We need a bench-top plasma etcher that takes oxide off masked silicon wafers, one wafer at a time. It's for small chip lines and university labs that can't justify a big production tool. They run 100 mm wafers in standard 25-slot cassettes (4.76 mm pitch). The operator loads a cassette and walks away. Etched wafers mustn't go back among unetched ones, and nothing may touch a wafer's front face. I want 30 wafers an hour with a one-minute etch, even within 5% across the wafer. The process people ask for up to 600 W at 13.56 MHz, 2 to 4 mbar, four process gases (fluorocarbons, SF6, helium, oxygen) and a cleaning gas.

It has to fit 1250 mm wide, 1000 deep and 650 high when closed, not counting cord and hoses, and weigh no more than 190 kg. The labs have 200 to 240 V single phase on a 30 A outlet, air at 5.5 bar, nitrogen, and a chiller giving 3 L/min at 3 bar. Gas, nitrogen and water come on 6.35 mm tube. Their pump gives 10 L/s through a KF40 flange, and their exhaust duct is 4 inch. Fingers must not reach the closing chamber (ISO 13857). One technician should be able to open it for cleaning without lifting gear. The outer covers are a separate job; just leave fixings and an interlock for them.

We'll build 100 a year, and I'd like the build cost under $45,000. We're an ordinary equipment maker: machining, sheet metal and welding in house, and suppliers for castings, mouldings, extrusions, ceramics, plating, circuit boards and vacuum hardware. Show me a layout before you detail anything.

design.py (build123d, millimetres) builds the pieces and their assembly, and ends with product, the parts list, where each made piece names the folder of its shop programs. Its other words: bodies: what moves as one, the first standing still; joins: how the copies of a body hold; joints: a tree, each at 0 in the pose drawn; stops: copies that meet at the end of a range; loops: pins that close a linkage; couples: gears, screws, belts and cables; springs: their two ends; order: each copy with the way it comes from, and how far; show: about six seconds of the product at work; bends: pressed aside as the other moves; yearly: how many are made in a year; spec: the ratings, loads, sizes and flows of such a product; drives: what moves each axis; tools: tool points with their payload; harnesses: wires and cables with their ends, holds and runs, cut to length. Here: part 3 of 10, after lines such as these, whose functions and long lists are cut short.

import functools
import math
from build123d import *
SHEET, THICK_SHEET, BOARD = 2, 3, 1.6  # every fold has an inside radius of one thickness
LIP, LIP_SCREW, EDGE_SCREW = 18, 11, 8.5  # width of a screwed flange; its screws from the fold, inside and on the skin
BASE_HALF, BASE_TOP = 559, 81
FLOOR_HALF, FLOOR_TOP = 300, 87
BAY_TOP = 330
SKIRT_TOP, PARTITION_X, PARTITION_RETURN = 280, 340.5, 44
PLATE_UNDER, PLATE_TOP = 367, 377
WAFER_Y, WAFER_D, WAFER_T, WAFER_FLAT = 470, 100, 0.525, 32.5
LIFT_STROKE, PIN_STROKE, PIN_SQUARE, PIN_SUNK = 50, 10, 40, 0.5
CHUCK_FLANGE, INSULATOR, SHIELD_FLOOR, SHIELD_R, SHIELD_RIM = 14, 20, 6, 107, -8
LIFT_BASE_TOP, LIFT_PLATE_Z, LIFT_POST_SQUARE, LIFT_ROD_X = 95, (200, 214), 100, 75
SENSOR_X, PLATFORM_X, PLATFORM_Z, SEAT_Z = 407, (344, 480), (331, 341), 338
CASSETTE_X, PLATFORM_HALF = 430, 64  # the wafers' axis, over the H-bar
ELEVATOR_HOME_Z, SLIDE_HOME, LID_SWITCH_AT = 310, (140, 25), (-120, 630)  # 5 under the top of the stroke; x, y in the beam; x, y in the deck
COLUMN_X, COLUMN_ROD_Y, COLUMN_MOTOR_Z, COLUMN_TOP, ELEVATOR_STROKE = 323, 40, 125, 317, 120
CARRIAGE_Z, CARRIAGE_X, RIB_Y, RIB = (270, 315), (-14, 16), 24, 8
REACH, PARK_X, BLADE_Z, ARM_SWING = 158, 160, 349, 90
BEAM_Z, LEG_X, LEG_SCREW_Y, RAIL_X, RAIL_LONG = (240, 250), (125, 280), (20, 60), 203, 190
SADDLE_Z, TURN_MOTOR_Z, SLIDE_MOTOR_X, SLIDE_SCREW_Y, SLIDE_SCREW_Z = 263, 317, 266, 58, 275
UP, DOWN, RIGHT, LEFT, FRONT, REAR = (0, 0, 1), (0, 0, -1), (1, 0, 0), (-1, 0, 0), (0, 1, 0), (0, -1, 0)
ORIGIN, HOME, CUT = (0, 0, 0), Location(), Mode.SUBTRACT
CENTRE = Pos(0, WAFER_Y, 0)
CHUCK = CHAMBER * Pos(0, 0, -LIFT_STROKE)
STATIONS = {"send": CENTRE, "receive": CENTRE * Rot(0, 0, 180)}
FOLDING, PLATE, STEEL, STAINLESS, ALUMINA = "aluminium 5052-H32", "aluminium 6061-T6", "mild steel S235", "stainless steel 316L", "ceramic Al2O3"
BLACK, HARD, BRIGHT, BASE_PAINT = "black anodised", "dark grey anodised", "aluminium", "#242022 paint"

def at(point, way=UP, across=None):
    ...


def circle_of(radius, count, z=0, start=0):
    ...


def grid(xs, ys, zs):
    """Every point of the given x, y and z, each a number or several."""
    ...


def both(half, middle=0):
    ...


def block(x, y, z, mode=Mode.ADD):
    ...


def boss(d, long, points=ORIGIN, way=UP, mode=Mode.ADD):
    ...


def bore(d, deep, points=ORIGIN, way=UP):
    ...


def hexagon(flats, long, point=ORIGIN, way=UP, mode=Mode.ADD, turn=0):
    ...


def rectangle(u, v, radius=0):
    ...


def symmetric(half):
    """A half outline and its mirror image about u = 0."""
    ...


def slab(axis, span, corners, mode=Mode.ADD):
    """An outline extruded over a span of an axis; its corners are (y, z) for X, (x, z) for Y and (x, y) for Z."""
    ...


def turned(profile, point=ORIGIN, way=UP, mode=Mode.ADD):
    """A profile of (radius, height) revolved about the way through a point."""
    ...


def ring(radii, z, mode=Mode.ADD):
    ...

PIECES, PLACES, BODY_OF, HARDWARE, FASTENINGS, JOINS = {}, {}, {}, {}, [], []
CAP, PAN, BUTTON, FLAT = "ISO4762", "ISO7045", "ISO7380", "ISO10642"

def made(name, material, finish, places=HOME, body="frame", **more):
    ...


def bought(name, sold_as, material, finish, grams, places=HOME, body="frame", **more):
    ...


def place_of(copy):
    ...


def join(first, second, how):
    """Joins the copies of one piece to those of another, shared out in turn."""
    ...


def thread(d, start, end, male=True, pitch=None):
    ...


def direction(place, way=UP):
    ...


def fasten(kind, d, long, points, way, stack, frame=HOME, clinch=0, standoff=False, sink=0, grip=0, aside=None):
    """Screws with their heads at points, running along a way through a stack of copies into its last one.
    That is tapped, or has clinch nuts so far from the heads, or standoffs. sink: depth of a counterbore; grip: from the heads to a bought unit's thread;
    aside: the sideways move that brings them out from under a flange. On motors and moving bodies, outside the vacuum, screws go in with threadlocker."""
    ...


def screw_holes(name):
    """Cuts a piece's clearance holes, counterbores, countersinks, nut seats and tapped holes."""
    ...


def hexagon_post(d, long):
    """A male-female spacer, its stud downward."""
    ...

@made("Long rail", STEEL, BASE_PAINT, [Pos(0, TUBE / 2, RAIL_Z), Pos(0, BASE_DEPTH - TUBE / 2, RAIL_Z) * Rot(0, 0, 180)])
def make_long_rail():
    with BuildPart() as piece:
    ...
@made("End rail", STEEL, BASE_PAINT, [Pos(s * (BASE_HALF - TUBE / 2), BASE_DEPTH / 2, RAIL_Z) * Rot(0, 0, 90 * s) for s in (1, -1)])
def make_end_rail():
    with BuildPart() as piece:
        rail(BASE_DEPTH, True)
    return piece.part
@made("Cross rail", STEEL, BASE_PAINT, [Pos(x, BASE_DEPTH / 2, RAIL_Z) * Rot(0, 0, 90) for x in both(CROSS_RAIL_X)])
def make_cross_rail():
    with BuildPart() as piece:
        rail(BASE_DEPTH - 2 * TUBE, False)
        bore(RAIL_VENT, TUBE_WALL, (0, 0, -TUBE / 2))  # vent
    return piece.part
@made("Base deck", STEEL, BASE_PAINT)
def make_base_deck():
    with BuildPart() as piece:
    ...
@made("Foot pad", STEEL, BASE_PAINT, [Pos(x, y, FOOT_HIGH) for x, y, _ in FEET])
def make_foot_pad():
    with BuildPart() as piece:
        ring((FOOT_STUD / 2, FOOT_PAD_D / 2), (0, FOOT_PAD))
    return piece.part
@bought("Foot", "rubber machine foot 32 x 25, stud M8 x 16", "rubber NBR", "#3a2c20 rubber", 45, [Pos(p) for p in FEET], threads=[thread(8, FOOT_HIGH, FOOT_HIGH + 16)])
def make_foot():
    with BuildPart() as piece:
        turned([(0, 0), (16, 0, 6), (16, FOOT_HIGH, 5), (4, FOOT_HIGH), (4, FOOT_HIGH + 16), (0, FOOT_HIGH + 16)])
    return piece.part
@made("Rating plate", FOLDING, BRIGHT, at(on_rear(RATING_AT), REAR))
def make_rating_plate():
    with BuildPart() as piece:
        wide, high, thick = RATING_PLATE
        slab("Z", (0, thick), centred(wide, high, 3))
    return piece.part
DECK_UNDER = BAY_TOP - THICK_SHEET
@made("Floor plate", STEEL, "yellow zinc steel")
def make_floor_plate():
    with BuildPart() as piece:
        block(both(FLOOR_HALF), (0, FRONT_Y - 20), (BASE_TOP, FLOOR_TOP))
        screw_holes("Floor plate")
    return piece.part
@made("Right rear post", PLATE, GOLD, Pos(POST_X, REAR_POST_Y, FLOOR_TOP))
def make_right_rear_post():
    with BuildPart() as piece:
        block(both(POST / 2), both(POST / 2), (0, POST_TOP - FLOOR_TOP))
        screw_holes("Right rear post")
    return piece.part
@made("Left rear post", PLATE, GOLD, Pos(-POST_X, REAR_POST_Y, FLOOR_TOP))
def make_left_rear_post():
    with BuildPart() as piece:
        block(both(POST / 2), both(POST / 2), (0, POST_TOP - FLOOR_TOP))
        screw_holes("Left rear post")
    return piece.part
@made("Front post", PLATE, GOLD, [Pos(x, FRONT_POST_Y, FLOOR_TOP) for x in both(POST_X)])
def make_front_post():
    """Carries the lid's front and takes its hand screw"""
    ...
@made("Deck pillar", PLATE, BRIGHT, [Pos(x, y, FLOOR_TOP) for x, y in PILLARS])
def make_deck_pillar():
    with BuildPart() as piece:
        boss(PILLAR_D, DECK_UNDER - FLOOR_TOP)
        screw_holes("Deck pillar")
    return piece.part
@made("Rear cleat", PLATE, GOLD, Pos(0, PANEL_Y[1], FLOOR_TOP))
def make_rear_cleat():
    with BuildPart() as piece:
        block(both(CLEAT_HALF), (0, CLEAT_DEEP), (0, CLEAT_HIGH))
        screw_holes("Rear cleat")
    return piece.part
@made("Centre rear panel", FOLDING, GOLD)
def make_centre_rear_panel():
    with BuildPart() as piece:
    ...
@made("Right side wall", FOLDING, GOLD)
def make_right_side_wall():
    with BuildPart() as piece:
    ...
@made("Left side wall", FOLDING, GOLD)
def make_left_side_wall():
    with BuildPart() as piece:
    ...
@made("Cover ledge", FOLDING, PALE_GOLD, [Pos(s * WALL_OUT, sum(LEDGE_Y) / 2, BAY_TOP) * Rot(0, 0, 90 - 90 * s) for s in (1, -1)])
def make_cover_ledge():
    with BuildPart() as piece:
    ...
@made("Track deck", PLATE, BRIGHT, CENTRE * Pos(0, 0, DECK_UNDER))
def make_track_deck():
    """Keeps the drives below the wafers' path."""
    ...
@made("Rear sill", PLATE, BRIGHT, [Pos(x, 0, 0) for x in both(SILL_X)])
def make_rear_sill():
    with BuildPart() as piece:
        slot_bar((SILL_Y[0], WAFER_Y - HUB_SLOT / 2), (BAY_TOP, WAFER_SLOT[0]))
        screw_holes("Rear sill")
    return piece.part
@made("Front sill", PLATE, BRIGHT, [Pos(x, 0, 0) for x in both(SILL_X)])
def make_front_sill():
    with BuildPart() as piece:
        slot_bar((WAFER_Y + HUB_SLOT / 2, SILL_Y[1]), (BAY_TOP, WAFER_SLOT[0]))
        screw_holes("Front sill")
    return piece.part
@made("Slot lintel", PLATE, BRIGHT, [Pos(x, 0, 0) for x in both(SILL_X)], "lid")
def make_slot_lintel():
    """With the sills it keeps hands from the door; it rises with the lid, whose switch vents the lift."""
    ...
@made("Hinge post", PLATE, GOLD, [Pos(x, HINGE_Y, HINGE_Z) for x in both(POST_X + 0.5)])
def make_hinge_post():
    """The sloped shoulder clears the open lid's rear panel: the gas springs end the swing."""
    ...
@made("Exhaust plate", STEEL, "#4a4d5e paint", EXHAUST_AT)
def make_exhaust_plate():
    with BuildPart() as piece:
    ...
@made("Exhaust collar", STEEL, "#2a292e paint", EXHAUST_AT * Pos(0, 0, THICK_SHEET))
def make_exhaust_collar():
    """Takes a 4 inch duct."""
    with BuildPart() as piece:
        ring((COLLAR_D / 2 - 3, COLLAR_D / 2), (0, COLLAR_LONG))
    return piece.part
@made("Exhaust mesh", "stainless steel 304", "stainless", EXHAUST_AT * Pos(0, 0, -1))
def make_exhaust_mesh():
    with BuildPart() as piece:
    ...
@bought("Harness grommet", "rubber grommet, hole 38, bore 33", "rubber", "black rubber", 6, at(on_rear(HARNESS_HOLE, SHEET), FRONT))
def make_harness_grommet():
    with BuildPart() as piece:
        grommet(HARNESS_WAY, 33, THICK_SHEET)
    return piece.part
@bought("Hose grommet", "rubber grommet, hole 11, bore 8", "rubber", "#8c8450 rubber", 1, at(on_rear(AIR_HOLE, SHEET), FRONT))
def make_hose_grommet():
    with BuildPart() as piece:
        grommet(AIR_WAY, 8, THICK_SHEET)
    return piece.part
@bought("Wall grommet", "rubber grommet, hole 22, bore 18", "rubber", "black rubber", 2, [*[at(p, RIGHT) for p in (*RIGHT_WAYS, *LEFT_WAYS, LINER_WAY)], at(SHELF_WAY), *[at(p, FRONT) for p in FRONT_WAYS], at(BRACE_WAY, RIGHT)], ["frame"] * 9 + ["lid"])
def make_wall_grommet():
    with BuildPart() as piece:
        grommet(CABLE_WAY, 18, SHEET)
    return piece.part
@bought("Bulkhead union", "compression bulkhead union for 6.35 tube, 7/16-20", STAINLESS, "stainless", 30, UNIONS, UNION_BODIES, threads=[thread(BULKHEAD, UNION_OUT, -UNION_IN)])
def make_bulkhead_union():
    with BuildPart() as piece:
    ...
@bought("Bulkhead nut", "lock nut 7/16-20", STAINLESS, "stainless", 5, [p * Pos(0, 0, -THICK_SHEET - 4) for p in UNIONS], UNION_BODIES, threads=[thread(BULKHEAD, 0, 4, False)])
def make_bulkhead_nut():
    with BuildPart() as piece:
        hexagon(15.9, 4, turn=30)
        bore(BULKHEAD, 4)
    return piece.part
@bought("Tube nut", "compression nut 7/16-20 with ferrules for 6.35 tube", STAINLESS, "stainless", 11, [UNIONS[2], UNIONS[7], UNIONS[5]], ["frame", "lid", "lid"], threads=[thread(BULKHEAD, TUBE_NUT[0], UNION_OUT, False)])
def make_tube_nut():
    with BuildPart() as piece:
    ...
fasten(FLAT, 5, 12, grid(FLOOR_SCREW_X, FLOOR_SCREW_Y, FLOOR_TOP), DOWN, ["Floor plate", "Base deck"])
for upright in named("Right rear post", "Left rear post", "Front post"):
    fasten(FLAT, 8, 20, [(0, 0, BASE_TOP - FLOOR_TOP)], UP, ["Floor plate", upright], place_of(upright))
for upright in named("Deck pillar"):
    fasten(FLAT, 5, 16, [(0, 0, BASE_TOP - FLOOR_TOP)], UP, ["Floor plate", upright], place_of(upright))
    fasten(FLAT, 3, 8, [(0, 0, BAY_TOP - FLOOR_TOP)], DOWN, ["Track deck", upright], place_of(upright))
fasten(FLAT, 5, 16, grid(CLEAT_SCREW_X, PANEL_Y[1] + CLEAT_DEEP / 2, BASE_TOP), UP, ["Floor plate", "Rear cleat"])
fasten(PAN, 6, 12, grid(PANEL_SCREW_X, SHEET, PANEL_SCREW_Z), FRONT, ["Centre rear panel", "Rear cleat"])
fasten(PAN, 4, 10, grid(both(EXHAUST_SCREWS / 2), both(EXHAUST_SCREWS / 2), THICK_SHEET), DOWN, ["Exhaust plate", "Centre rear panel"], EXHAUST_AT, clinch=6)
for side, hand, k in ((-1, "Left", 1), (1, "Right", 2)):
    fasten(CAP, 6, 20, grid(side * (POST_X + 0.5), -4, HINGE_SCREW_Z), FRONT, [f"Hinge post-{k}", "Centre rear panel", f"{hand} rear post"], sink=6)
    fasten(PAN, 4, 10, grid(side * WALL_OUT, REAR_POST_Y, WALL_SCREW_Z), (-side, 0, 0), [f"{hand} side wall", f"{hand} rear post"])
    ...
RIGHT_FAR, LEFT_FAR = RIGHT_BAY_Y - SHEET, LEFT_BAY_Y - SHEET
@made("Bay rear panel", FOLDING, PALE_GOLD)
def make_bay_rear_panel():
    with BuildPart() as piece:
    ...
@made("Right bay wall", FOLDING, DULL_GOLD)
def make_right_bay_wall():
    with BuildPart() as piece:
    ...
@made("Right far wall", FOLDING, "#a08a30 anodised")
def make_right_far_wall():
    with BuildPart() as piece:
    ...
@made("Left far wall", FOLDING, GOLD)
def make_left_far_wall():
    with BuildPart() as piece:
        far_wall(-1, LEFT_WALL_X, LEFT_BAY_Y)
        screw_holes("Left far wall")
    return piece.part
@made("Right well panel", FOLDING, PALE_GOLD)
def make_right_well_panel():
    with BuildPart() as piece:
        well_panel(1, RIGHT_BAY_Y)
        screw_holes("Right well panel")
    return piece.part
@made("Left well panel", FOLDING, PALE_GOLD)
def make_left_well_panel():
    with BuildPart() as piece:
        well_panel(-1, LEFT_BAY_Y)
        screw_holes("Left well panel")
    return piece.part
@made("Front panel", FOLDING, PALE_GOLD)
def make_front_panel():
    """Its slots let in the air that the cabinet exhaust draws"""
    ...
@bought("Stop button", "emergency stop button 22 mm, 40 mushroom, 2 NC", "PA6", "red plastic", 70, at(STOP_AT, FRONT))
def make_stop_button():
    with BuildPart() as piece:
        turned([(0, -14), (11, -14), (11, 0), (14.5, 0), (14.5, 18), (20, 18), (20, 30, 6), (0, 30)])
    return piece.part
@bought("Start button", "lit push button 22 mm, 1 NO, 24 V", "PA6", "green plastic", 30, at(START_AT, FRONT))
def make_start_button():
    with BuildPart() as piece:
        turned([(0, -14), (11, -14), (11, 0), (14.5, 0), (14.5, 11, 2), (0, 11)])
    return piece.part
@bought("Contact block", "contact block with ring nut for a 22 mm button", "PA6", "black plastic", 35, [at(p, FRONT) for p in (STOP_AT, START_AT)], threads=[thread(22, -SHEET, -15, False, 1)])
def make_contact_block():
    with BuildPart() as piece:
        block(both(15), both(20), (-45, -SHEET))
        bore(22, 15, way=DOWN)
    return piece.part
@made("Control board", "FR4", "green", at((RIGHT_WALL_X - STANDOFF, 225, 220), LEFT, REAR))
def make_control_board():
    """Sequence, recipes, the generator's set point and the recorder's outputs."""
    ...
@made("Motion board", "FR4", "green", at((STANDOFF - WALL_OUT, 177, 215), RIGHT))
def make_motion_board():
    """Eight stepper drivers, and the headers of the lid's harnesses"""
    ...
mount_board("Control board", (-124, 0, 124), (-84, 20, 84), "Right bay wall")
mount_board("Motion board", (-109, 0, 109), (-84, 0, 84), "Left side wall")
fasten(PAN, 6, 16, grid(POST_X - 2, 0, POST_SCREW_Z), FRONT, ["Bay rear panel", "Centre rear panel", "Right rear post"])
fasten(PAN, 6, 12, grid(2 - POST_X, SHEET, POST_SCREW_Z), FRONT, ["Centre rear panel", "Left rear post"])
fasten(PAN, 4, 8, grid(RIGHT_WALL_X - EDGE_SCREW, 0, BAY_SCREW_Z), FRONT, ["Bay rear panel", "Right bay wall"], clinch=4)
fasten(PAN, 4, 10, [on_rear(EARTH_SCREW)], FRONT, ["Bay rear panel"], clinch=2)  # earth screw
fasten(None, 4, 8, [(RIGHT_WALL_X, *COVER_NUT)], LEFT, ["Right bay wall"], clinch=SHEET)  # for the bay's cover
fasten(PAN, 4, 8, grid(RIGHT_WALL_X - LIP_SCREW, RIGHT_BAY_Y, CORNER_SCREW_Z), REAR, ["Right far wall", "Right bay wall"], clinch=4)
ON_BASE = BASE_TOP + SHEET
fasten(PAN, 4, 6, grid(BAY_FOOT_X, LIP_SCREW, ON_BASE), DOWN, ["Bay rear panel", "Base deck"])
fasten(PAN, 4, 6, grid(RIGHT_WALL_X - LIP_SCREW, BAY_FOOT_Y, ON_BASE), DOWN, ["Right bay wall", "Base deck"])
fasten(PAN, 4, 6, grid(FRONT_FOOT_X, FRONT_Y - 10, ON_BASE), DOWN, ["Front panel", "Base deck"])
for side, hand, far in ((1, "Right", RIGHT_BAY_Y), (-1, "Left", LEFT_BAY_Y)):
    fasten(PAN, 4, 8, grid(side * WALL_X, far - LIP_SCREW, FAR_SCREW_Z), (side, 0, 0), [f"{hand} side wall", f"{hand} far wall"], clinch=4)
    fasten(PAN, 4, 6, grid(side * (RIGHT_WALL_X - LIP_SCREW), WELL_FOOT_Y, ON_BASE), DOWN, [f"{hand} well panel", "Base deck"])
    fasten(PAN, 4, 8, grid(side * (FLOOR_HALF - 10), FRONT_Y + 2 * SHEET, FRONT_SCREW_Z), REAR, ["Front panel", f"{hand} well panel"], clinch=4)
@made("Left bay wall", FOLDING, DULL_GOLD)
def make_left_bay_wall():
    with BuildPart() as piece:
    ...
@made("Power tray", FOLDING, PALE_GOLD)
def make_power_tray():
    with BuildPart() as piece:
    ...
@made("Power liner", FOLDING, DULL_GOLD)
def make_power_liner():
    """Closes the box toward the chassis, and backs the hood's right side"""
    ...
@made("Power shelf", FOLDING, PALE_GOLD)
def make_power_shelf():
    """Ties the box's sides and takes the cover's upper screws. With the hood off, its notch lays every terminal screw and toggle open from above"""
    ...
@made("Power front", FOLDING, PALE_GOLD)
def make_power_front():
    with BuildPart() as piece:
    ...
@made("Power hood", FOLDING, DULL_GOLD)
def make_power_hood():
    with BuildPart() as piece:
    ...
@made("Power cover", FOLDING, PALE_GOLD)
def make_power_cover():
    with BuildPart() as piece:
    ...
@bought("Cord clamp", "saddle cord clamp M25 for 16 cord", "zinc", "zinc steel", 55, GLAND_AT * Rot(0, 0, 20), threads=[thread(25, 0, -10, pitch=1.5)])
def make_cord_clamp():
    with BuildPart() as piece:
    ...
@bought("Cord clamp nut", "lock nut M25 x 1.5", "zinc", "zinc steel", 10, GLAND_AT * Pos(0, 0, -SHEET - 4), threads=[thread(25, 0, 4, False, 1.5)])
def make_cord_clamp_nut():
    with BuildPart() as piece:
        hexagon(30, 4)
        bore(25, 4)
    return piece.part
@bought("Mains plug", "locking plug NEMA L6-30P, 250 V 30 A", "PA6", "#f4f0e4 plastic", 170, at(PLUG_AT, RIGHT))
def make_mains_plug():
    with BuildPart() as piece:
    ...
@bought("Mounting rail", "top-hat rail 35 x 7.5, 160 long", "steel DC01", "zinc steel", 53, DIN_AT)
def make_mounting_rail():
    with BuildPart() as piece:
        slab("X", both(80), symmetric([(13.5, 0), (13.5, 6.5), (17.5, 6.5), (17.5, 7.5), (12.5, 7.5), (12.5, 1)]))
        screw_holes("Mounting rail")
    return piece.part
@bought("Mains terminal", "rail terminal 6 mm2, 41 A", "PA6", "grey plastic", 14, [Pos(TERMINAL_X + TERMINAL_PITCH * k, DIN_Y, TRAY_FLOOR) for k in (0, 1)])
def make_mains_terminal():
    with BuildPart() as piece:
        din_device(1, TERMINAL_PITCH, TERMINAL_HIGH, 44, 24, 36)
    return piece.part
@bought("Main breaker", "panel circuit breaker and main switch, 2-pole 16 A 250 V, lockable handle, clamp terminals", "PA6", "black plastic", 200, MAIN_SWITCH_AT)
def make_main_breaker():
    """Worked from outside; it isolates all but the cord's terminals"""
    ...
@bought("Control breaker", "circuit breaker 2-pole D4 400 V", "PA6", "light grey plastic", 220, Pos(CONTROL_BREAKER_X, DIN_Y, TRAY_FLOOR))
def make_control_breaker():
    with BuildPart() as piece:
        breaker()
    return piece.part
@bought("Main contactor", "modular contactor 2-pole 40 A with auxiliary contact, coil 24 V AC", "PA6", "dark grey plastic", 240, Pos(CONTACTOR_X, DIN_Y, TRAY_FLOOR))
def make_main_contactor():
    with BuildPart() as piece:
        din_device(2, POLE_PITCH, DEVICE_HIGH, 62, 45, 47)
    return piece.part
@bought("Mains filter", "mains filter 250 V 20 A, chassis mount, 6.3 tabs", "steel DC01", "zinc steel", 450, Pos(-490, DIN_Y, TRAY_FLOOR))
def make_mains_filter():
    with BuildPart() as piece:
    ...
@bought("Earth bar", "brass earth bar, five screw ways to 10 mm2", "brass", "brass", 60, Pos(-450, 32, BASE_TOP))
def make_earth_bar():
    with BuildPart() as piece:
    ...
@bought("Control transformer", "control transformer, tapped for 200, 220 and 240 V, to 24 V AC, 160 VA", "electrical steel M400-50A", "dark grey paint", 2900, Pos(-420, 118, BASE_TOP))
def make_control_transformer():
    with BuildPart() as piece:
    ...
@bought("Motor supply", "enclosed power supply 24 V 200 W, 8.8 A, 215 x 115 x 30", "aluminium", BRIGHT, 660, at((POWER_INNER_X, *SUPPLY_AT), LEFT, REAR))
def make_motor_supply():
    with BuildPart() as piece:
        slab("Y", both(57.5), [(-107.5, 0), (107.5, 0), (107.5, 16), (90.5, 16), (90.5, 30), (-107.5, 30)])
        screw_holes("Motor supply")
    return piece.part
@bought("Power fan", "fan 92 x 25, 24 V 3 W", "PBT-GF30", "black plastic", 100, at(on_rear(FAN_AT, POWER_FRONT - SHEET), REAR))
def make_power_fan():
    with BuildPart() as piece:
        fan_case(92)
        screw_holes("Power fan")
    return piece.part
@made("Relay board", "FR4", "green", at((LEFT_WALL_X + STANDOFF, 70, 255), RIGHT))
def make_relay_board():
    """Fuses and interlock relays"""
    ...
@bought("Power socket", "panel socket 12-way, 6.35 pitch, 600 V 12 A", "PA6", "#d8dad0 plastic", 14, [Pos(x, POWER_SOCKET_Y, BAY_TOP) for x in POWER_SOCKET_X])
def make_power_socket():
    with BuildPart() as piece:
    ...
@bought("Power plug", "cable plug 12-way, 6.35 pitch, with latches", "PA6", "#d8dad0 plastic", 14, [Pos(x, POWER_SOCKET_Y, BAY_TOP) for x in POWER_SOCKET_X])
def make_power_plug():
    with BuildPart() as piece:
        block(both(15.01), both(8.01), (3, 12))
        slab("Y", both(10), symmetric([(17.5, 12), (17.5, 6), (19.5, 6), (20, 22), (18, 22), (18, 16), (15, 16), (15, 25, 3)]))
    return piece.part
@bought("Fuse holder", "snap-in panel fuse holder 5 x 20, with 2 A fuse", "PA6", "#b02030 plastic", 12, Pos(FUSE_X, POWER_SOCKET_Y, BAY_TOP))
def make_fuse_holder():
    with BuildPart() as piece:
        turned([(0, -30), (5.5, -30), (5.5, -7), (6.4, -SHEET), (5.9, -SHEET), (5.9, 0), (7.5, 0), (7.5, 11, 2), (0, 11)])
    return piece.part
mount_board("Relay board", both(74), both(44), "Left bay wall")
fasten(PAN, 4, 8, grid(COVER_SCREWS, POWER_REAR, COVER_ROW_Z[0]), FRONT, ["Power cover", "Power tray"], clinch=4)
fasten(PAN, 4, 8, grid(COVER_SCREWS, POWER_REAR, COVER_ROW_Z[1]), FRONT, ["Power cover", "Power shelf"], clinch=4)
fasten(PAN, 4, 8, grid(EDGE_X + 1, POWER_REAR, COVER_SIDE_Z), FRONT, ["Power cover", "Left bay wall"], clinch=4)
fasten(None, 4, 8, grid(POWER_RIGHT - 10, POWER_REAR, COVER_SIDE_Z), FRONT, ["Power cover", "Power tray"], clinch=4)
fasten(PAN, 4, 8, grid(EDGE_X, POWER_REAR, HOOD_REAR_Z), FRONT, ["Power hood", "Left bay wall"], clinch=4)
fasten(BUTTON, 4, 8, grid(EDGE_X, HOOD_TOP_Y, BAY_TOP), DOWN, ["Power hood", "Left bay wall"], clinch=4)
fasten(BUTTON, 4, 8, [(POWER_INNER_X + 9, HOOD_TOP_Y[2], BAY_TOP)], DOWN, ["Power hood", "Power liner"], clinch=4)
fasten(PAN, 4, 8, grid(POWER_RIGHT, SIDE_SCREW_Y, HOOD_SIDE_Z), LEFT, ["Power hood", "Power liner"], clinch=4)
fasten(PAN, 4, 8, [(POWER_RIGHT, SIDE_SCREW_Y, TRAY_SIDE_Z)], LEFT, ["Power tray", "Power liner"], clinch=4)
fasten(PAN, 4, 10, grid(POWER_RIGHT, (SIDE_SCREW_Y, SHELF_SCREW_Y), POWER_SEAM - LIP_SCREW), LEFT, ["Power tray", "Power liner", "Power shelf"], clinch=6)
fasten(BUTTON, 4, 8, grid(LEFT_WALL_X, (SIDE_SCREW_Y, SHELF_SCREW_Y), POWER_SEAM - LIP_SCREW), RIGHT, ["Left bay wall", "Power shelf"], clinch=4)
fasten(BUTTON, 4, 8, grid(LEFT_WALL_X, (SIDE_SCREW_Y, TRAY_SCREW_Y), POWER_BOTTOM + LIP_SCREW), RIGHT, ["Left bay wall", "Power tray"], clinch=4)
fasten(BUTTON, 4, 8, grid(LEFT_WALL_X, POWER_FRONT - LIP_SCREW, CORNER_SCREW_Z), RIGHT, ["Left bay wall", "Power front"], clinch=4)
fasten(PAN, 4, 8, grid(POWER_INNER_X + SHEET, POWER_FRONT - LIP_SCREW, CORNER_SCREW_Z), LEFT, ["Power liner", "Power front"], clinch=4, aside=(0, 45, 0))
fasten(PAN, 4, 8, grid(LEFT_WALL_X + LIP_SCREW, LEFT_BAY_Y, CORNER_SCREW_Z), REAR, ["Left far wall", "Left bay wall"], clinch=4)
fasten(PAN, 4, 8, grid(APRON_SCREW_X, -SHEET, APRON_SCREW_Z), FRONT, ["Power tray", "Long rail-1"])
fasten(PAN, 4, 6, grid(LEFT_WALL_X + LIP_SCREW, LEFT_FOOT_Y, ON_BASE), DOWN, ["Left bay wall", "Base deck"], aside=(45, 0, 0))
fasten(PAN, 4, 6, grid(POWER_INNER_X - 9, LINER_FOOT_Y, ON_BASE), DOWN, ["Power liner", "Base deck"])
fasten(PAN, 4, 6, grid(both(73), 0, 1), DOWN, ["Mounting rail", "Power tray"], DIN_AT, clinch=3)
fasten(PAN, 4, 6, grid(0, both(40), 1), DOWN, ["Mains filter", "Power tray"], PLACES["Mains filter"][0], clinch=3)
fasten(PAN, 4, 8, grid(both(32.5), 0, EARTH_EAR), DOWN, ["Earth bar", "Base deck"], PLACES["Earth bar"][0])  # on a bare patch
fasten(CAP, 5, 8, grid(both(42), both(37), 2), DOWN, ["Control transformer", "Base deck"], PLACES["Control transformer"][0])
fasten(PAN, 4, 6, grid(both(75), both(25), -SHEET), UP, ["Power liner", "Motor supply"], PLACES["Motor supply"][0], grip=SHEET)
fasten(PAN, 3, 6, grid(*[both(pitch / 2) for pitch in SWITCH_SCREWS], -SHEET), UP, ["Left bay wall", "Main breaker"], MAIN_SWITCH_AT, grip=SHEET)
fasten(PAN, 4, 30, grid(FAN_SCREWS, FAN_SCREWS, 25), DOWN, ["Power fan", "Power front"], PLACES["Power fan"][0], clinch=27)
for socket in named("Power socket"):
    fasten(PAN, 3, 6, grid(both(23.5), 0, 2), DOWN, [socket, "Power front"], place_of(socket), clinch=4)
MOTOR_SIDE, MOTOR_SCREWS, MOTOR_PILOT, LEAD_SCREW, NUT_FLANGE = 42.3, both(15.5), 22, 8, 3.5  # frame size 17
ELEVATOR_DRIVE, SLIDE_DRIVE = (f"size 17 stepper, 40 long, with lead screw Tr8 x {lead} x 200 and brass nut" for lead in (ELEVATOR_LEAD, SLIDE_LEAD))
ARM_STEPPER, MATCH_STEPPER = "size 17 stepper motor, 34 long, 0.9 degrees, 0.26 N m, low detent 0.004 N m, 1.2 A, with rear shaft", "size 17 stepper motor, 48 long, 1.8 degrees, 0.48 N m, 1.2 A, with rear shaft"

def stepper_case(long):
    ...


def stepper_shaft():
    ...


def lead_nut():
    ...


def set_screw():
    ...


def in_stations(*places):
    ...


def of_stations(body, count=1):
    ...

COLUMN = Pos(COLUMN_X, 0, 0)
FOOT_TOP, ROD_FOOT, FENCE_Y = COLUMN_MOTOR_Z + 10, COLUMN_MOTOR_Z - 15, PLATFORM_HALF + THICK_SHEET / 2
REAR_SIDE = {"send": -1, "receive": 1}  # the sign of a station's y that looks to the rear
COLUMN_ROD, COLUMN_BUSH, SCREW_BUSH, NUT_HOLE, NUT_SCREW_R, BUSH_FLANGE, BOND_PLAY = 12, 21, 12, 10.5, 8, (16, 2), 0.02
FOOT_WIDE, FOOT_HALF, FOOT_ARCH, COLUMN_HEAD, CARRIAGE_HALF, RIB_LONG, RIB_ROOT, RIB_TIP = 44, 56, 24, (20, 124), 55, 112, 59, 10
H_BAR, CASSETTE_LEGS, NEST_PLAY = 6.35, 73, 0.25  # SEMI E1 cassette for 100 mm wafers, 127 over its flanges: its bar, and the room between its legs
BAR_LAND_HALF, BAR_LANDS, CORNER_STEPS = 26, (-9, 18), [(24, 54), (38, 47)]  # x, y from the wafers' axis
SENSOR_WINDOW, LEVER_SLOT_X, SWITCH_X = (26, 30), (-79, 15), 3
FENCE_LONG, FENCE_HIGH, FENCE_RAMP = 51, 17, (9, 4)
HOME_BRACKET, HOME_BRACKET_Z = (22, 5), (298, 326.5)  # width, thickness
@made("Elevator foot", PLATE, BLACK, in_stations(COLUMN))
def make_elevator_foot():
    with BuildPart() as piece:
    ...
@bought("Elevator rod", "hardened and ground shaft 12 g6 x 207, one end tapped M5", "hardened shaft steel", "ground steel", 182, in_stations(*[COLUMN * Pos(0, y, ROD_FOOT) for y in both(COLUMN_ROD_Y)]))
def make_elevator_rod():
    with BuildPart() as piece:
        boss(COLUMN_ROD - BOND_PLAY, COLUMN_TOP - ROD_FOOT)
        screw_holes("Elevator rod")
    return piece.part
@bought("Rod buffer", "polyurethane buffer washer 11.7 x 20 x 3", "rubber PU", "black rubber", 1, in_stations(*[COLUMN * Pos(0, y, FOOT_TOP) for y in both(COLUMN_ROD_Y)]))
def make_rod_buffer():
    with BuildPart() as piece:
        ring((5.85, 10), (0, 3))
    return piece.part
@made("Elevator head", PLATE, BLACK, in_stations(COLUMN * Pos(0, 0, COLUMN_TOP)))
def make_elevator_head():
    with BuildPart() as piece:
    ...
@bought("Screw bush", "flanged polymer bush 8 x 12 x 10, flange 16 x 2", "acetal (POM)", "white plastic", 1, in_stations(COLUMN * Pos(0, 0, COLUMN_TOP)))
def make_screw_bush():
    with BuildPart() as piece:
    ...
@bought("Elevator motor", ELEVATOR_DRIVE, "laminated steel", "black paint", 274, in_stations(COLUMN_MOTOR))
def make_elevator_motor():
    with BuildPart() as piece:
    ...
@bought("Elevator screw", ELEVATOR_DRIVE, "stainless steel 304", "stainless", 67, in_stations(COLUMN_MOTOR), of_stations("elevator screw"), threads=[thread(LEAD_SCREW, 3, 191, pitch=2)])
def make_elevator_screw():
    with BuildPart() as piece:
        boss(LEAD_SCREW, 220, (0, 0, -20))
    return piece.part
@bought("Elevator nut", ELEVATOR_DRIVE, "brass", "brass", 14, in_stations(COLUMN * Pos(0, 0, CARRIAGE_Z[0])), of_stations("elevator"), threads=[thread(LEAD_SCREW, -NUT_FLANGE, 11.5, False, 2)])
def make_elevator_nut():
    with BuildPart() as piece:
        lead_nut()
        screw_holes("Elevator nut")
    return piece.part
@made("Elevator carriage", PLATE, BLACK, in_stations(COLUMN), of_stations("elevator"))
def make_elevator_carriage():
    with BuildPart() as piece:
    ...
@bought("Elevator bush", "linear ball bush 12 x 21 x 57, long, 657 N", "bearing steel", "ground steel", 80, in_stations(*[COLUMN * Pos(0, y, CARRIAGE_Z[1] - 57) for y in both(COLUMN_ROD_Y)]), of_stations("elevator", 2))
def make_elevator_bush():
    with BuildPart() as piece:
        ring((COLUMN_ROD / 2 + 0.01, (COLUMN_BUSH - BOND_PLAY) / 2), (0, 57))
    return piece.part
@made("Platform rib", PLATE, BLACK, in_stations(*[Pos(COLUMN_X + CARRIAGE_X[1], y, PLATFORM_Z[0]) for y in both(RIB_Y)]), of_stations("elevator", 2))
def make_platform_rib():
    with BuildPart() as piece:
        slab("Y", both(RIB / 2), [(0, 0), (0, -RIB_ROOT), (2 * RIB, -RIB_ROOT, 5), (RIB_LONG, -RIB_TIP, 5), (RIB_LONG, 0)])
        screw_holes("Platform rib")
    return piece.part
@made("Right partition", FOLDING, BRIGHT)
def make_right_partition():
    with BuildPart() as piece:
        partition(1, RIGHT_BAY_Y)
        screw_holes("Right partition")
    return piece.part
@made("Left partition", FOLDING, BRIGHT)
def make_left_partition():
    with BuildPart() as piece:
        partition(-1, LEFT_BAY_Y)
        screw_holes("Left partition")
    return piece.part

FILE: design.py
@made("Cassette platform", PLATE, "#35353d anodised", in_stations(Pos(CASSETTE_X, 0, 0)), of_stations("elevator"))
def make_cassette_platform():
    """A cassette's H-bar end stands on the seat, which is open to both sides. The bar lies in the groove, and the legs straddle the middle land."""
    with BuildPart() as piece:
        inner, outer = (x - CASSETTE_X for x in PLATFORM_X)
        lands, groove, legs, (ridge, shoulder) = (SEAT_Z, PLATFORM_Z[1]), (H_BAR + NEST_PLAY) / 2, CASSETTE_LEGS / 2 - NEST_PLAY, BAR_LANDS
        slab("Z", (PLATFORM_Z[0], SEAT_Z), rectangle((inner, outer), both(PLATFORM_HALF), 2))
        slab("Z", lands, rectangle((ridge, -groove), both(BAR_LAND_HALF), 2))
        half = [(groove, BAR_LAND_HALF, 2), (shoulder, BAR_LAND_HALF, 3), (shoulder, legs, 3), (outer, legs)]
        slab("Z", lands, [(c[0], -c[1], *c[2:]) for c in half] + half[::-1])
        (first, wide), (second, narrow) = CORNER_STEPS
        for side in (1, -1):
            corner = [(first, PLATFORM_HALF), (first, wide, 3), (second, wide, 3), (second, narrow, 3), (outer, narrow), (outer, PLATFORM_HALF, 2)]
            slab("Z", lands, [(c[0], side * c[1], *c[2:]) for c in corner][::side])
        slab("Z", PLATFORM_Z, rectangle(both(SENSOR_WINDOW[0] / 2, SENSOR_X - CASSETTE_X), both(SENSOR_WINDOW[1] / 2), 4), CUT)  # the wafer sensor rises beside the bar
        for y in both(RIB_Y + RIB / 2 + 4):
            slab("Z", PLATFORM_Z, rectangle(LEVER_SLOT_X, both(3, y), 2.5), CUT)  # slots for the cassette switch's lever
        screw_holes("Cassette platform")
    return piece.part


@made("Cassette fence", PLATE, BLACK, [frame * Pos(PLATFORM_X[0], REAR_SIDE[s] * FENCE_Y, PLATFORM_Z[0]) for s, frame in STATIONS.items()], of_stations("elevator"))
def make_cassette_fence():
    with BuildPart() as piece:
        slab("Y", both(THICK_SHEET / 2), [(0, 0), (FENCE_LONG, 0), (FENCE_LONG, FENCE_HIGH - FENCE_RAMP[1]), (FENCE_LONG - FENCE_RAMP[0], FENCE_HIGH), (0, FENCE_HIGH)])
        screw_holes("Cassette fence")
    return piece.part


@bought("Cassette switch", "subminiature microswitch 20 x 6.4 x 10 with long formed lever, 24 V 0.1 A", "PBT-GF30", "black plastic", 3, [frame * Pos(CASSETTE_X + SWITCH_X, REAR_SIDE[s] * (RIB_Y + RIB / 2 + 3.2), PLATFORM_Z[0] - 11) for s, frame in STATIONS.items()], of_stations("elevator"))
def make_cassette_switch():
    """The lever's root lies under the seat; the H-bar presses it."""
    with BuildPart() as piece:
        block(both(10), both(3.2), (0, 10))
        slab("Y", both(1.5), [(9, 10), (9, 17), (-78, 28), (-78, 27), (8, 16), (8, 10)])
        screw_holes("Cassette switch")
    return piece.part


SENSOR_POST, SENSOR_TUBE, SENSOR_GRIP, SENSOR_THREAD, HOME_SENSOR = 220, 18, 18, 12, 45
SENSOR_BORE, LEAD_HOLE, LEAD_HOLE_Z, SENSOR_FLANGE, SENSOR_COLLAR = 11, 9, 22, (20, 6), (11, 14)  # the last two: radius and height
SENSOR_FOOT = Pos(SENSOR_X, 0, BASE_TOP)
HOME_BRACKETS = [at((side * COLUMN_X, WAFER_Y + COLUMN_HEAD[1] / 2, ELEVATOR_HOME_Z), FRONT, LEFT) for side in (1, -1)]  # on the heads' front ends
HOME_SEATS = [seat for bracket, frame in zip(HOME_BRACKETS, STATIONS.values()) for seat in (bracket * Pos(0, 0, HOME_BRACKET[1]), frame * Pos(*SLIDE_HOME, BEAM_Z[1]))]
HOME_FACES = [face for bracket, frame in zip(HOME_BRACKETS, STATIONS.values())  # 1 from the carriage and the saddle
              for face in (bracket * at((0, 0, CARRIAGE_HALF + 1 - COLUMN_HEAD[1] / 2), DOWN), frame * Pos(*SLIDE_HOME, SADDLE_Z - 1))]
LID_SWITCH_NUTS = [Pos(*LID_SWITCH_AT, z) for z in (DECK_UNDER - 4, BAY_TOP)]


@made("Sensor foot", PLATE, BLACK, in_stations(SENSOR_FOOT))
def make_sensor_foot():
    with BuildPart() as piece:
        seat = SENSOR_TUBE / 2 + 0.05
        (rim, thick), (collar, high) = SENSOR_FLANGE, SENSOR_COLLAR
        turned([(seat, 0), (rim, 0), (rim, thick), (collar, thick), (collar, high), (seat, high)])
        screw_holes("Sensor foot")
    return piece.part


@made("Sensor post", PLATE, BLACK, in_stations(SENSOR_FOOT), threads=[thread(SENSOR_THREAD, SENSOR_POST, SENSOR_POST - SENSOR_GRIP, False)])
def make_sensor_post():
    with BuildPart() as piece:
        ring((SENSOR_BORE / 2, SENSOR_TUBE / 2), (0, SENSOR_POST))
        bore(SENSOR_THREAD, SENSOR_GRIP, (0, 0, SENSOR_POST), DOWN)
        bore(LEAD_HOLE, 10, (0, 0, LEAD_HOLE_Z), FRONT)  # the lead's way out
    return piece.part

@bought("Wafer sensor", "capacitive proximity sensor M12 x 1, NPN, 24 V, with 2 m of cable", "PBT-GF30", "#d8c08c plastic", 25, in_stations(SENSOR_FOOT * Pos(0, 0, SENSOR_POST - SENSOR_GRIP)), threads=[thread(SENSOR_THREAD, 0, 45)])
def make_wafer_sensor():
    with BuildPart() as piece:
        turned([(0, 0), (6, 0), (6, 62, 1.5), (0, 62)])
    return piece.part


@made("Home bracket", PLATE, BLACK, HOME_BRACKETS, threads=[thread(SENSOR_THREAD, 0, HOME_BRACKET[1], False)])
def make_home_bracket():
    """An elevator finds its reference going up, which takes the wafers away from the sensor under them."""
    with BuildPart() as piece:
        wide, thick = HOME_BRACKET
        slab("Z", (0, thick), rectangle(both(wide / 2), [z - ELEVATOR_HOME_Z for z in HOME_BRACKET_Z], 3))
        bore(SENSOR_THREAD, thick)
        screw_holes("Home bracket")
    return piece.part


@bought("Home sensor", "inductive proximity sensor M12 x 1, two wires, 10 to 30 V, 2 mm on aluminium", "brass", "nickel", 22, HOME_FACES, threads=[thread(SENSOR_THREAD, 0, -HOME_SENSOR)])
def make_home_sensor():
    with BuildPart() as piece:
        boss(12, HOME_SENSOR, way=DOWN)
    return piece.part


@bought("Lid switch", "plunger switch M12 x 1, 1 NO, 24 V 1 A, drawn pressed", "brass", "nickel", 24, Pos(*LID_SWITCH_AT, PLATE_UNDER), threads=[thread(SENSOR_THREAD, -8, -55)])
def make_lid_switch():
    with BuildPart() as piece:
        turned([(0, -55), (6, -55), (6, -8), (3, -8), (3, 0), (0, 0)])
    return piece.part


@bought("Sensor nut", "lock nut M12 x 1", "brass", "nickel", 4, HOME_SEATS + in_stations(SENSOR_FOOT * Pos(0, 0, SENSOR_POST)) + LID_SWITCH_NUTS, threads=[thread(SENSOR_THREAD, 0, 4, False)])
def make_sensor_nut():
    with BuildPart() as piece:
        hexagon(17, 4)
        bore(12, 4)
    return piece.part


# ---------------------------------------------------------------- tracks and arms
PIVOT = Pos(PARK_X, 0, 0)
SLIDE_MOTOR = at((SLIDE_MOTOR_X, SLIDE_SCREW_Y, SLIDE_SCREW_Z), LEFT)
SLIDE_NUT = PIVOT * at((-22, SLIDE_SCREW_Y, SLIDE_SCREW_Z), RIGHT)
ARMS = [CENTRE * Pos(side * PARK_X, 0, 0) * Rot(0, 0, -90) for side in (1, -1)]  # both are parked pointing to the rear
RAIL_UNIT = f"profile rail and carriage miniature 12, long, {RAIL_LONG} long, 3.72 kN"
SET_SCREW_Z = TURN_MOTOR_Z + 19
SLIDE_STOP = (REACH - 26.5, 10, BEAM_Z[1])  # the carriage meets it 1 past its range; at the far end the saddle meets the motor's bracket
LEG_THICK, LEG_WIDE, BEAM_Y, BRACKET_HALF, BRACKET_THICK = 12, 70, (-15, SLIDE_SCREW_Y + 24), 24, 8
SADDLE_HALF, SADDLE_TOE, SADDLE_WEB, SADDLE_WALL, SADDLE_CORNER, SADDLE_LUG = 22, 16, (28, 33.5), 5, 6.5, 7
MOTOR_SHAFT, HUB_R, HUB_LONG, HUB_FLANGE_R, HUB_FLANGE, HUB_SCREW_R = 5, 8, 25, 14, 6, 10.5
BLADE_HALF, BLADE_THICK, BLADE_THIN, BLADE_LIP, WAFER_SEAT = 15, 3, 1.3, 2, 1.5
BLADE_WAIST, BLADE_WINGS, BLADE_TIP = -70, ((-55, -30), 30), (54, 17)  # x from the wafer's axis, and half width
WAFER_PAD, WAFER_PADS = (4, 0.7), [*grid(REACH - 37, both(20), WAFER_SEAT), (REACH + 42, 0, WAFER_SEAT)]


@made("Track leg", PLATE, BRIGHT, in_stations(*[Pos(x, 0, FLOOR_TOP) for x in LEG_X]))
def make_track_leg():
    with BuildPart() as piece:
        block(both(LEG_THICK / 2), (0, LEG_WIDE), (0, BEAM_Z[0] - FLOOR_TOP))
        screw_holes("Track leg")
    return piece.part


@made("Track beam", PLATE, BRIGHT, in_stations(Pos(RAIL_X, 0, 0)), threads=[thread(SENSOR_THREAD, *grid(SLIDE_HOME[0] - RAIL_X, SLIDE_HOME[1], BEAM_Z), False)])
def make_track_beam():
    with BuildPart() as piece:
        slab("Z", BEAM_Z, rectangle(both(RAIL_LONG / 2 + 4), BEAM_Y, 3))
        bore(SENSOR_THREAD, BEAM_Z[1] - BEAM_Z[0], (SLIDE_HOME[0] - RAIL_X, SLIDE_HOME[1], BEAM_Z[0]))
        screw_holes("Track beam")
    return piece.part


@bought("Track rail", RAIL_UNIT, "bearing steel", "ground steel", 124, in_stations(Pos(RAIL_X, 0, BEAM_Z[1])))
def make_track_rail():
    with BuildPart() as piece:
        slab("X", both(RAIL_LONG / 2), symmetric([(6, 0), (6, 4.5), (5, 5.5), (6, 6.5), (6, 8)]))
        screw_holes("Track rail")
    return piece.part


@bought("Track carriage", RAIL_UNIT, "bearing steel", "ground steel", 54, in_stations(PIVOT * Pos(0, 0, BEAM_Z[1])), of_stations("slide"))
def make_track_carriage():
    with BuildPart() as piece:
        block(both(22.7), both(13.5), (3, 13))
        slab("X", both(23), symmetric([(6.04, 0), (6.04, 4.52), (5.06, 5.5), (6.04, 6.48), (6.04, 8.04)]), CUT)
        screw_holes("Track carriage")
    return piece.part


@bought("Slide stop", "male-female hexagon standoff M3 x 10 + 6", "brass", "nickel", 2, in_stations(Pos(SLIDE_STOP)), threads=[thread(3, 0, -6)])
def make_slide_stop():
    with BuildPart() as piece:
        hexagon_post(3, 10)
    return piece.part


@made("Arm saddle", PLATE, BLACK, in_stations(PIVOT), of_stations("slide"))
def make_arm_saddle():
    with BuildPart() as piece:
        (inner, outer), floor, top = SADDLE_WEB, SADDLE_Z + SADDLE_WALL, TURN_MOTOR_Z + SADDLE_WALL
        slab("X", both(SADDLE_HALF), [(-SADDLE_TOE, SADDLE_Z), (outer, SADDLE_Z), (outer, top), (-SADDLE_HALF, top), (-SADDLE_HALF, TURN_MOTOR_Z),
                                      (inner, TURN_MOTOR_Z, SADDLE_CORNER), (inner, floor, SADDLE_CORNER), (-SADDLE_TOE, floor)])
        lug_end, lug_top = SLIDE_SCREW_Y + 12, SLIDE_SCREW_Z + 12
        slab("X", (-SADDLE_HALF, SADDLE_LUG - SADDLE_HALF), [(inner + 2, SADDLE_Z), (lug_end, SADDLE_Z), (lug_end, lug_top), (outer, lug_top, SADDLE_CORNER), (outer, top), (inner + 2, top)])  # lug for the nut
        bore(NUT_HOLE, SADDLE_LUG, (-SADDLE_HALF, SLIDE_SCREW_Y, SLIDE_SCREW_Z), RIGHT)
        bore(MOTOR_PILOT + 0.1, SADDLE_WALL, (0, 0, TURN_MOTOR_Z))
        block(both(MOTOR_PILOT / 2 + 0.05), (-SADDLE_HALF, 0), (TURN_MOTOR_Z, top), CUT)  # the motor slides in from the side
        screw_holes("Arm saddle")
    return piece.part


@made("Slide motor bracket", PLATE, BLACK, in_stations(SLIDE_MOTOR))
def make_slide_motor_bracket():
    with BuildPart() as piece:
        block(both(BRACKET_HALF), (1 - BRACKET_HALF, SLIDE_SCREW_Z - BEAM_Z[1]), (0, BRACKET_THICK))
        bore(MOTOR_PILOT + 0.1, BRACKET_THICK)
        screw_holes("Slide motor bracket")
    return piece.part


@bought("Slide motor", SLIDE_DRIVE, "laminated steel", "black paint", 274, in_stations(SLIDE_MOTOR))
def make_slide_motor():
    with BuildPart() as piece:
        stepper_case(40)
        bore(LEAD_SCREW + 0.1, 22, (0, 0, -20))
        screw_holes("Slide motor")
    return piece.part


@bought("Slide screw", SLIDE_DRIVE, "stainless steel 304", "stainless", 67, in_stations(SLIDE_MOTOR), of_stations("slide screw"), threads=[thread(LEAD_SCREW, 3, 200, pitch=2)])
def make_slide_screw():
    with BuildPart() as piece:
        boss(LEAD_SCREW, 220, (0, 0, -20))
    return piece.part


@bought("Slide nut", SLIDE_DRIVE, "brass", "brass", 14, in_stations(SLIDE_NUT), of_stations("slide"), threads=[thread(LEAD_SCREW, -NUT_FLANGE, 11.5, False, 2)])
def make_slide_nut():
    with BuildPart() as piece:
        lead_nut()
        screw_holes("Slide nut")
    return piece.part


@bought("Arm motor", ARM_STEPPER, "laminated steel", "black paint", 216, in_stations(PIVOT * Pos(0, 0, TURN_MOTOR_Z)), of_stations("slide"))
def make_arm_motor():
    with BuildPart() as piece:
        stepper_case(34)
        bore(5.1, 36, (0, 0, -34))
        screw_holes("Arm motor")
    return piece.part


@bought("Index sensor", "Hall index kit for a 5 mm rear shaft, two wires, 3 to 24 V, signal 6 or 14 mA, adhesive base", "PBT-GF30", "black plastic", 4, in_stations(PIVOT * at((0, 0, TURN_MOTOR_Z - 34), DOWN)), of_stations("slide"))
def make_index_sensor():
    with BuildPart() as piece:
        ring((2.6, 11), (0, 9))
    return piece.part


@bought("Arm motor shaft", ARM_STEPPER, "stainless steel 303", "ground steel", 9, [arm * Pos(0, 0, TURN_MOTOR_Z) for arm in ARMS], of_stations("arm"))
def make_arm_motor_shaft():
    with BuildPart() as piece:
        stepper_shaft()
        boss(5, 42, way=DOWN)
    return piece.part


@made("Arm hub", PLATE, BLACK, [arm * Pos(0, 0, BLADE_Z) for arm in ARMS], of_stations("arm"))
def make_arm_hub():
    with BuildPart() as piece:
        turned([(MOTOR_SHAFT / 2, -HUB_LONG), (HUB_R, -HUB_LONG), (HUB_R, -HUB_FLANGE), (HUB_FLANGE_R, -HUB_FLANGE), (HUB_FLANGE_R, 0), (MOTOR_SHAFT / 2, 0)])
        bore(4, HUB_R, (0, 0, SET_SCREW_Z - BLADE_Z), RIGHT)
        screw_holes("Arm hub")
    return piece.part


@bought("Hub set screw", "ISO4026 M4x6", "steel", "stainless", 0.4, [arm * at((HUB_R, 0, SET_SCREW_Z), RIGHT) for arm in ARMS], of_stations("arm"))
def make_hub_set_screw():
    with BuildPart() as piece:
        set_screw()
    return piece.part


@made("Arm blade", PLATE, HARD, [arm * Pos(0, 0, BLADE_Z) for arm in ARMS], of_stations("arm"))
def make_arm_blade():
    """End effector: the heel's wings and the lip keep the wafer within 1.1 of its place. The tip, 2 over its lip, passes between the lift pins."""
    with BuildPart() as piece:
        ((heel, toe), wing), (tip, tongue) = BLADE_WINGS, BLADE_TIP
        half = [(-BLADE_HALF, BLADE_HALF, 10), (REACH + BLADE_WAIST, BLADE_HALF, 10), (REACH + heel, wing, 5), (REACH + toe, wing, 5), (REACH + toe, tongue, 5), (REACH + tip, tongue, 2)]
        slab("Z", (0, BLADE_THICK), [(x, -y, corner) for x, y, corner in half] + half[::-1])
        block((REACH, REACH + tip), both(tongue), (BLADE_LIP, BLADE_THICK), CUT)
        bore(WAFER_D + 1, BLADE_THICK - BLADE_THIN, (REACH, 0, BLADE_THIN))
        bore(WAFER_PAD[0] + 0.2, WAFER_PAD[1], WAFER_PADS, DOWN)
        screw_holes("Arm blade")
    return piece.part


@bought("Wafer pad", "self-adhesive end effector pad 4 x 0.7", "rubber FKM", "black rubber", 0.02, [blade * at(p, DOWN) for blade in PLACES["Arm blade"] for p in WAFER_PADS], of_stations("arm", 3))
def make_wafer_pad():
    with BuildPart() as piece:
        boss(*WAFER_PAD)
    return piece.part


FOOT_SCREW_X, FOOT_SCREW_Y, HEAD_SCREW_Y, RIB_SCREW_Z, FENCE_SCREW_X, RAIL_PITCH, RAIL_SCREWS, CARRIAGE_SCREWS = 15, 49, both(54), (282, 305), (8, 34), 25, 8, both(10)
PLATFORM_SCREW_X, FENCE_SCREW_Z, HOME_SCREWS = (352, 405), 3.5, (both(4), 12)
PARTITION_HEAD_Y, PARTITION_FOOT_Y, PARTITION_SCREW_Z = (-47, 0, 47), (560, 640), 240

for k, (station, frame) in enumerate(STATIONS.items(), 1):
    column, platform, beam, saddle = frame * COLUMN, f"Cassette platform-{k}", f"Track beam-{k}", f"Arm saddle-{k}"
    for side in both(1):
        fasten(CAP, 5, 50, grid(both(FOOT_SCREW_X), side * FOOT_SCREW_Y, FOOT_TOP - 10), DOWN, [f"Elevator foot-{k}", "Base deck"], column, sink=10, aside=direction(frame, (30, side * 20, 0)))
    fasten(CAP, 3, 10, grid(MOTOR_SCREWS, MOTOR_SCREWS, FOOT_TOP - 4), DOWN, [f"Elevator foot-{k}", f"Elevator motor-{k}"], column, sink=4, grip=6)
    fasten(CAP, 3, 10, circle_of(NUT_SCREW_R, 4, CARRIAGE_Z[0] - NUT_FLANGE, 45), UP, [f"Elevator nut-{k}", f"Elevator carriage-{k}"], column)
    fasten(FLAT, 3, 8, grid(0, HEAD_SCREW_Y, BAY_TOP), DOWN, ["Track deck", f"Elevator head-{k}"], column)
    for j, side in enumerate((-1, 1), 2 * k - 1):
        fasten(CAP, 5, 10, [(0, side * COLUMN_ROD_Y, DECK_UNDER - 5.5)], DOWN, [f"Elevator head-{k}", f"Elevator rod-{j}"], column, sink=5.5, grip=4.5)
        fasten(CAP, 4, 35, grid(CARRIAGE_X[0] + 4.5, side * RIB_Y, RIB_SCREW_Z), RIGHT, [f"Elevator carriage-{k}", f"Platform rib-{j}"], column, sink=4.5)
        fasten(FLAT, 3, 12, grid(PLATFORM_SCREW_X, side * RIB_Y, SEAT_Z), DOWN, [platform, f"Platform rib-{j}"], frame)
        fasten(FLAT, 5, 16, grid(LEG_X[j % 2 - 1], LEG_SCREW_Y, BASE_TOP), UP, ["Floor plate", f"Track leg-{j}"], frame)
        fasten(FLAT, 5, 20, grid(LEG_X[j % 2 - 1], LEG_SCREW_Y, BEAM_Z[1]), DOWN, [beam, f"Track leg-{j}"], frame)
        if side == REAR_SIDE[station]:
            fasten(CAP, 2, 12, grid(both(4.75), side * 3.2, 3), (0, -side, 0), [f"Cassette switch-{k}", f"Platform rib-{j}"], place_of(f"Cassette switch-{k}"))
    fasten(CAP, 3, 8, grid(FENCE_SCREW_X, REAR_SIDE[station] * THICK_SHEET / 2, FENCE_SCREW_Z), (0, -REAR_SIDE[station], 0), [f"Cassette fence-{k}", platform], place_of(f"Cassette fence-{k}"))
    fasten(CAP, 3, 10, grid(*HOME_SCREWS, HOME_BRACKET[1]), DOWN, [f"Home bracket-{k}", f"Elevator head-{k}"], HOME_BRACKETS[k - 1])
    fasten(CAP, 4, 12, grid(both(FOOT_SCREW_X, SENSOR_X), 0, BASE_TOP + 6), DOWN, [f"Sensor foot-{k}", "Base deck"], frame)
    fasten(CAP, 3, 10, grid([RAIL_X + RAIL_PITCH * (n - (RAIL_SCREWS - 1) / 2) for n in range(RAIL_SCREWS)], 0, BEAM_Z[1] + 3.5), DOWN, [f"Track rail-{k}", beam], frame, sink=4.5)
    fasten(None, 3, 6, [SLIDE_STOP], DOWN, [beam], frame)
    fasten(CAP, 3, 8, grid(CARRIAGE_SCREWS, CARRIAGE_SCREWS, SADDLE_Z + SADDLE_WALL), DOWN, [saddle, f"Track carriage-{k}"], frame * PIVOT, grip=5)
    fasten(CAP, 3, 8, grid(MOTOR_SCREWS, MOTOR_SCREWS, TURN_MOTOR_Z + SADDLE_WALL), DOWN, [saddle, f"Arm motor-{k}"], frame * PIVOT, grip=5)
    fasten(CAP, 3, 10, circle_of(NUT_SCREW_R, 4, -NUT_FLANGE, 45), UP, [f"Slide nut-{k}", saddle], frame * SLIDE_NUT)
    fasten(CAP, 3, 8, grid(MOTOR_SCREWS, MOTOR_SCREWS, 4.5), DOWN, [f"Slide motor bracket-{k}", f"Slide motor-{k}"], frame * SLIDE_MOTOR, sink=3.5, grip=4.5)
    fasten(CAP, 4, 16, grid(SLIDE_MOTOR_X - BRACKET_THICK / 2, both(8, SLIDE_SCREW_Y), BEAM_Z[0]), UP, [beam, f"Slide motor bracket-{k}"], frame)
    fasten(FLAT, 3, 8, circle_of(HUB_SCREW_R, 3, BLADE_Z + BLADE_THICK), DOWN, [f"Arm blade-{k}", f"Arm hub-{k}"], ARMS[k - 1])
for k, (side, hand, far) in enumerate(((1, "Right", RIGHT_FAR), (-1, "Left", LEFT_FAR)), 1):
    wall, face = f"{hand} partition", PARTITION_X + SHEET
    fasten(FLAT, 3, 8, grid(side * face, PARTITION_HEAD_Y, (COLUMN_TOP + DECK_UNDER) / 2), (-side, 0, 0), [wall, f"Elevator head-{k}"], CENTRE)
    fasten(PAN, 4, 6, grid(side * (PARTITION_X + LIP_SCREW), PARTITION_FOOT_Y, ON_BASE), DOWN, [wall, "Base deck"])
    fasten(PAN, 4, 8, [(side * (face - LIP_SCREW), far, PARTITION_SCREW_Z)], FRONT, [f"{hand} far wall", wall], clinch=4)
join("Wafer pad", "Arm blade", "glue")  # by its own adhesive base
join("Elevator rod", "Elevator foot", "glue")  # retaining compound
join("Elevator bush", "Elevator carriage", "glue")  # retaining compound, which leaves the balls their play
join("Rod buffer", "Elevator rod", "press")
join("Screw bush", "Elevator head", "press")
join("Sensor post", "Sensor foot", "glue")  # retaining compound
join("Index sensor", "Arm motor", "glue")  # by its own adhesive base

# ---------------------------------------------------------------- lower electrode and its lift
LIFT_UNIT, PIN_UNIT = "short air cylinder, bore 50, stroke 52, rod tapped M10", "short air cylinder, bore 16, stroke 10, rod tapped M4"  # the door shuts with 2 of stroke in hand
LIFT_FOOT, PIN_FOOT = CENTRE * Pos(0, 0, LIFT_BASE_TOP), CENTRE * Pos(0, 0, LIFT_PLATE_Z[1])
LIFT_POSTS, PINS = grid(both(LIFT_POST_SQUARE / 2), both(LIFT_POST_SQUARE / 2), 0), grid(both(PIN_SQUARE / 2), both(PIN_SQUARE / 2), 0)
CHUCK_UNDER = CHUCK * Pos(0, 0, -CHUCK_FLANGE)
POCKET_COVER, POCKET_GROOVE, PIN_BELLOWS, CHANNEL_CAP, CAP_RADII, WELD_CHAMFER = 6, both(1.35, 36), 24, 8, (50, 70), 1.5
BELLOWS_FOOT = CHUCK_UNDER * Pos(0, 0, -POCKET_COVER - PIN_BELLOWS)
LIFT_BASE, LIFT_PLATE_HALF, LIFT_WING, LIFT_BUSH, LIFT_POST_D, HOSE_NOTCH = (200, 120), 60, (101, 24), 28, 16, (both(32), (40, 80))
CHUCK_R, CHUCK_STEP_R, PEDESTAL, POCKET_R, POCKET_ROOF, POCKET_COVER_R = 98, 80, 4, 33, 3.5, 45
CHANNEL_WIDE, CHANNEL_ARC, SHIELD_BORE_R, SHIELD_WALL, SHIELD_HOLE, PORT_HOLE = 14, (105, 330), 30, 3, 24, 18
PIN_D, PIN_HEAD, PIN_FLOAT, PIN_PLATE, PIN_KEEPER, PIN_ROD_R, PIN_BELLOWS_R = 3, (4.5, 1.5), 0.5, 3, 1, 3, (6, 12)
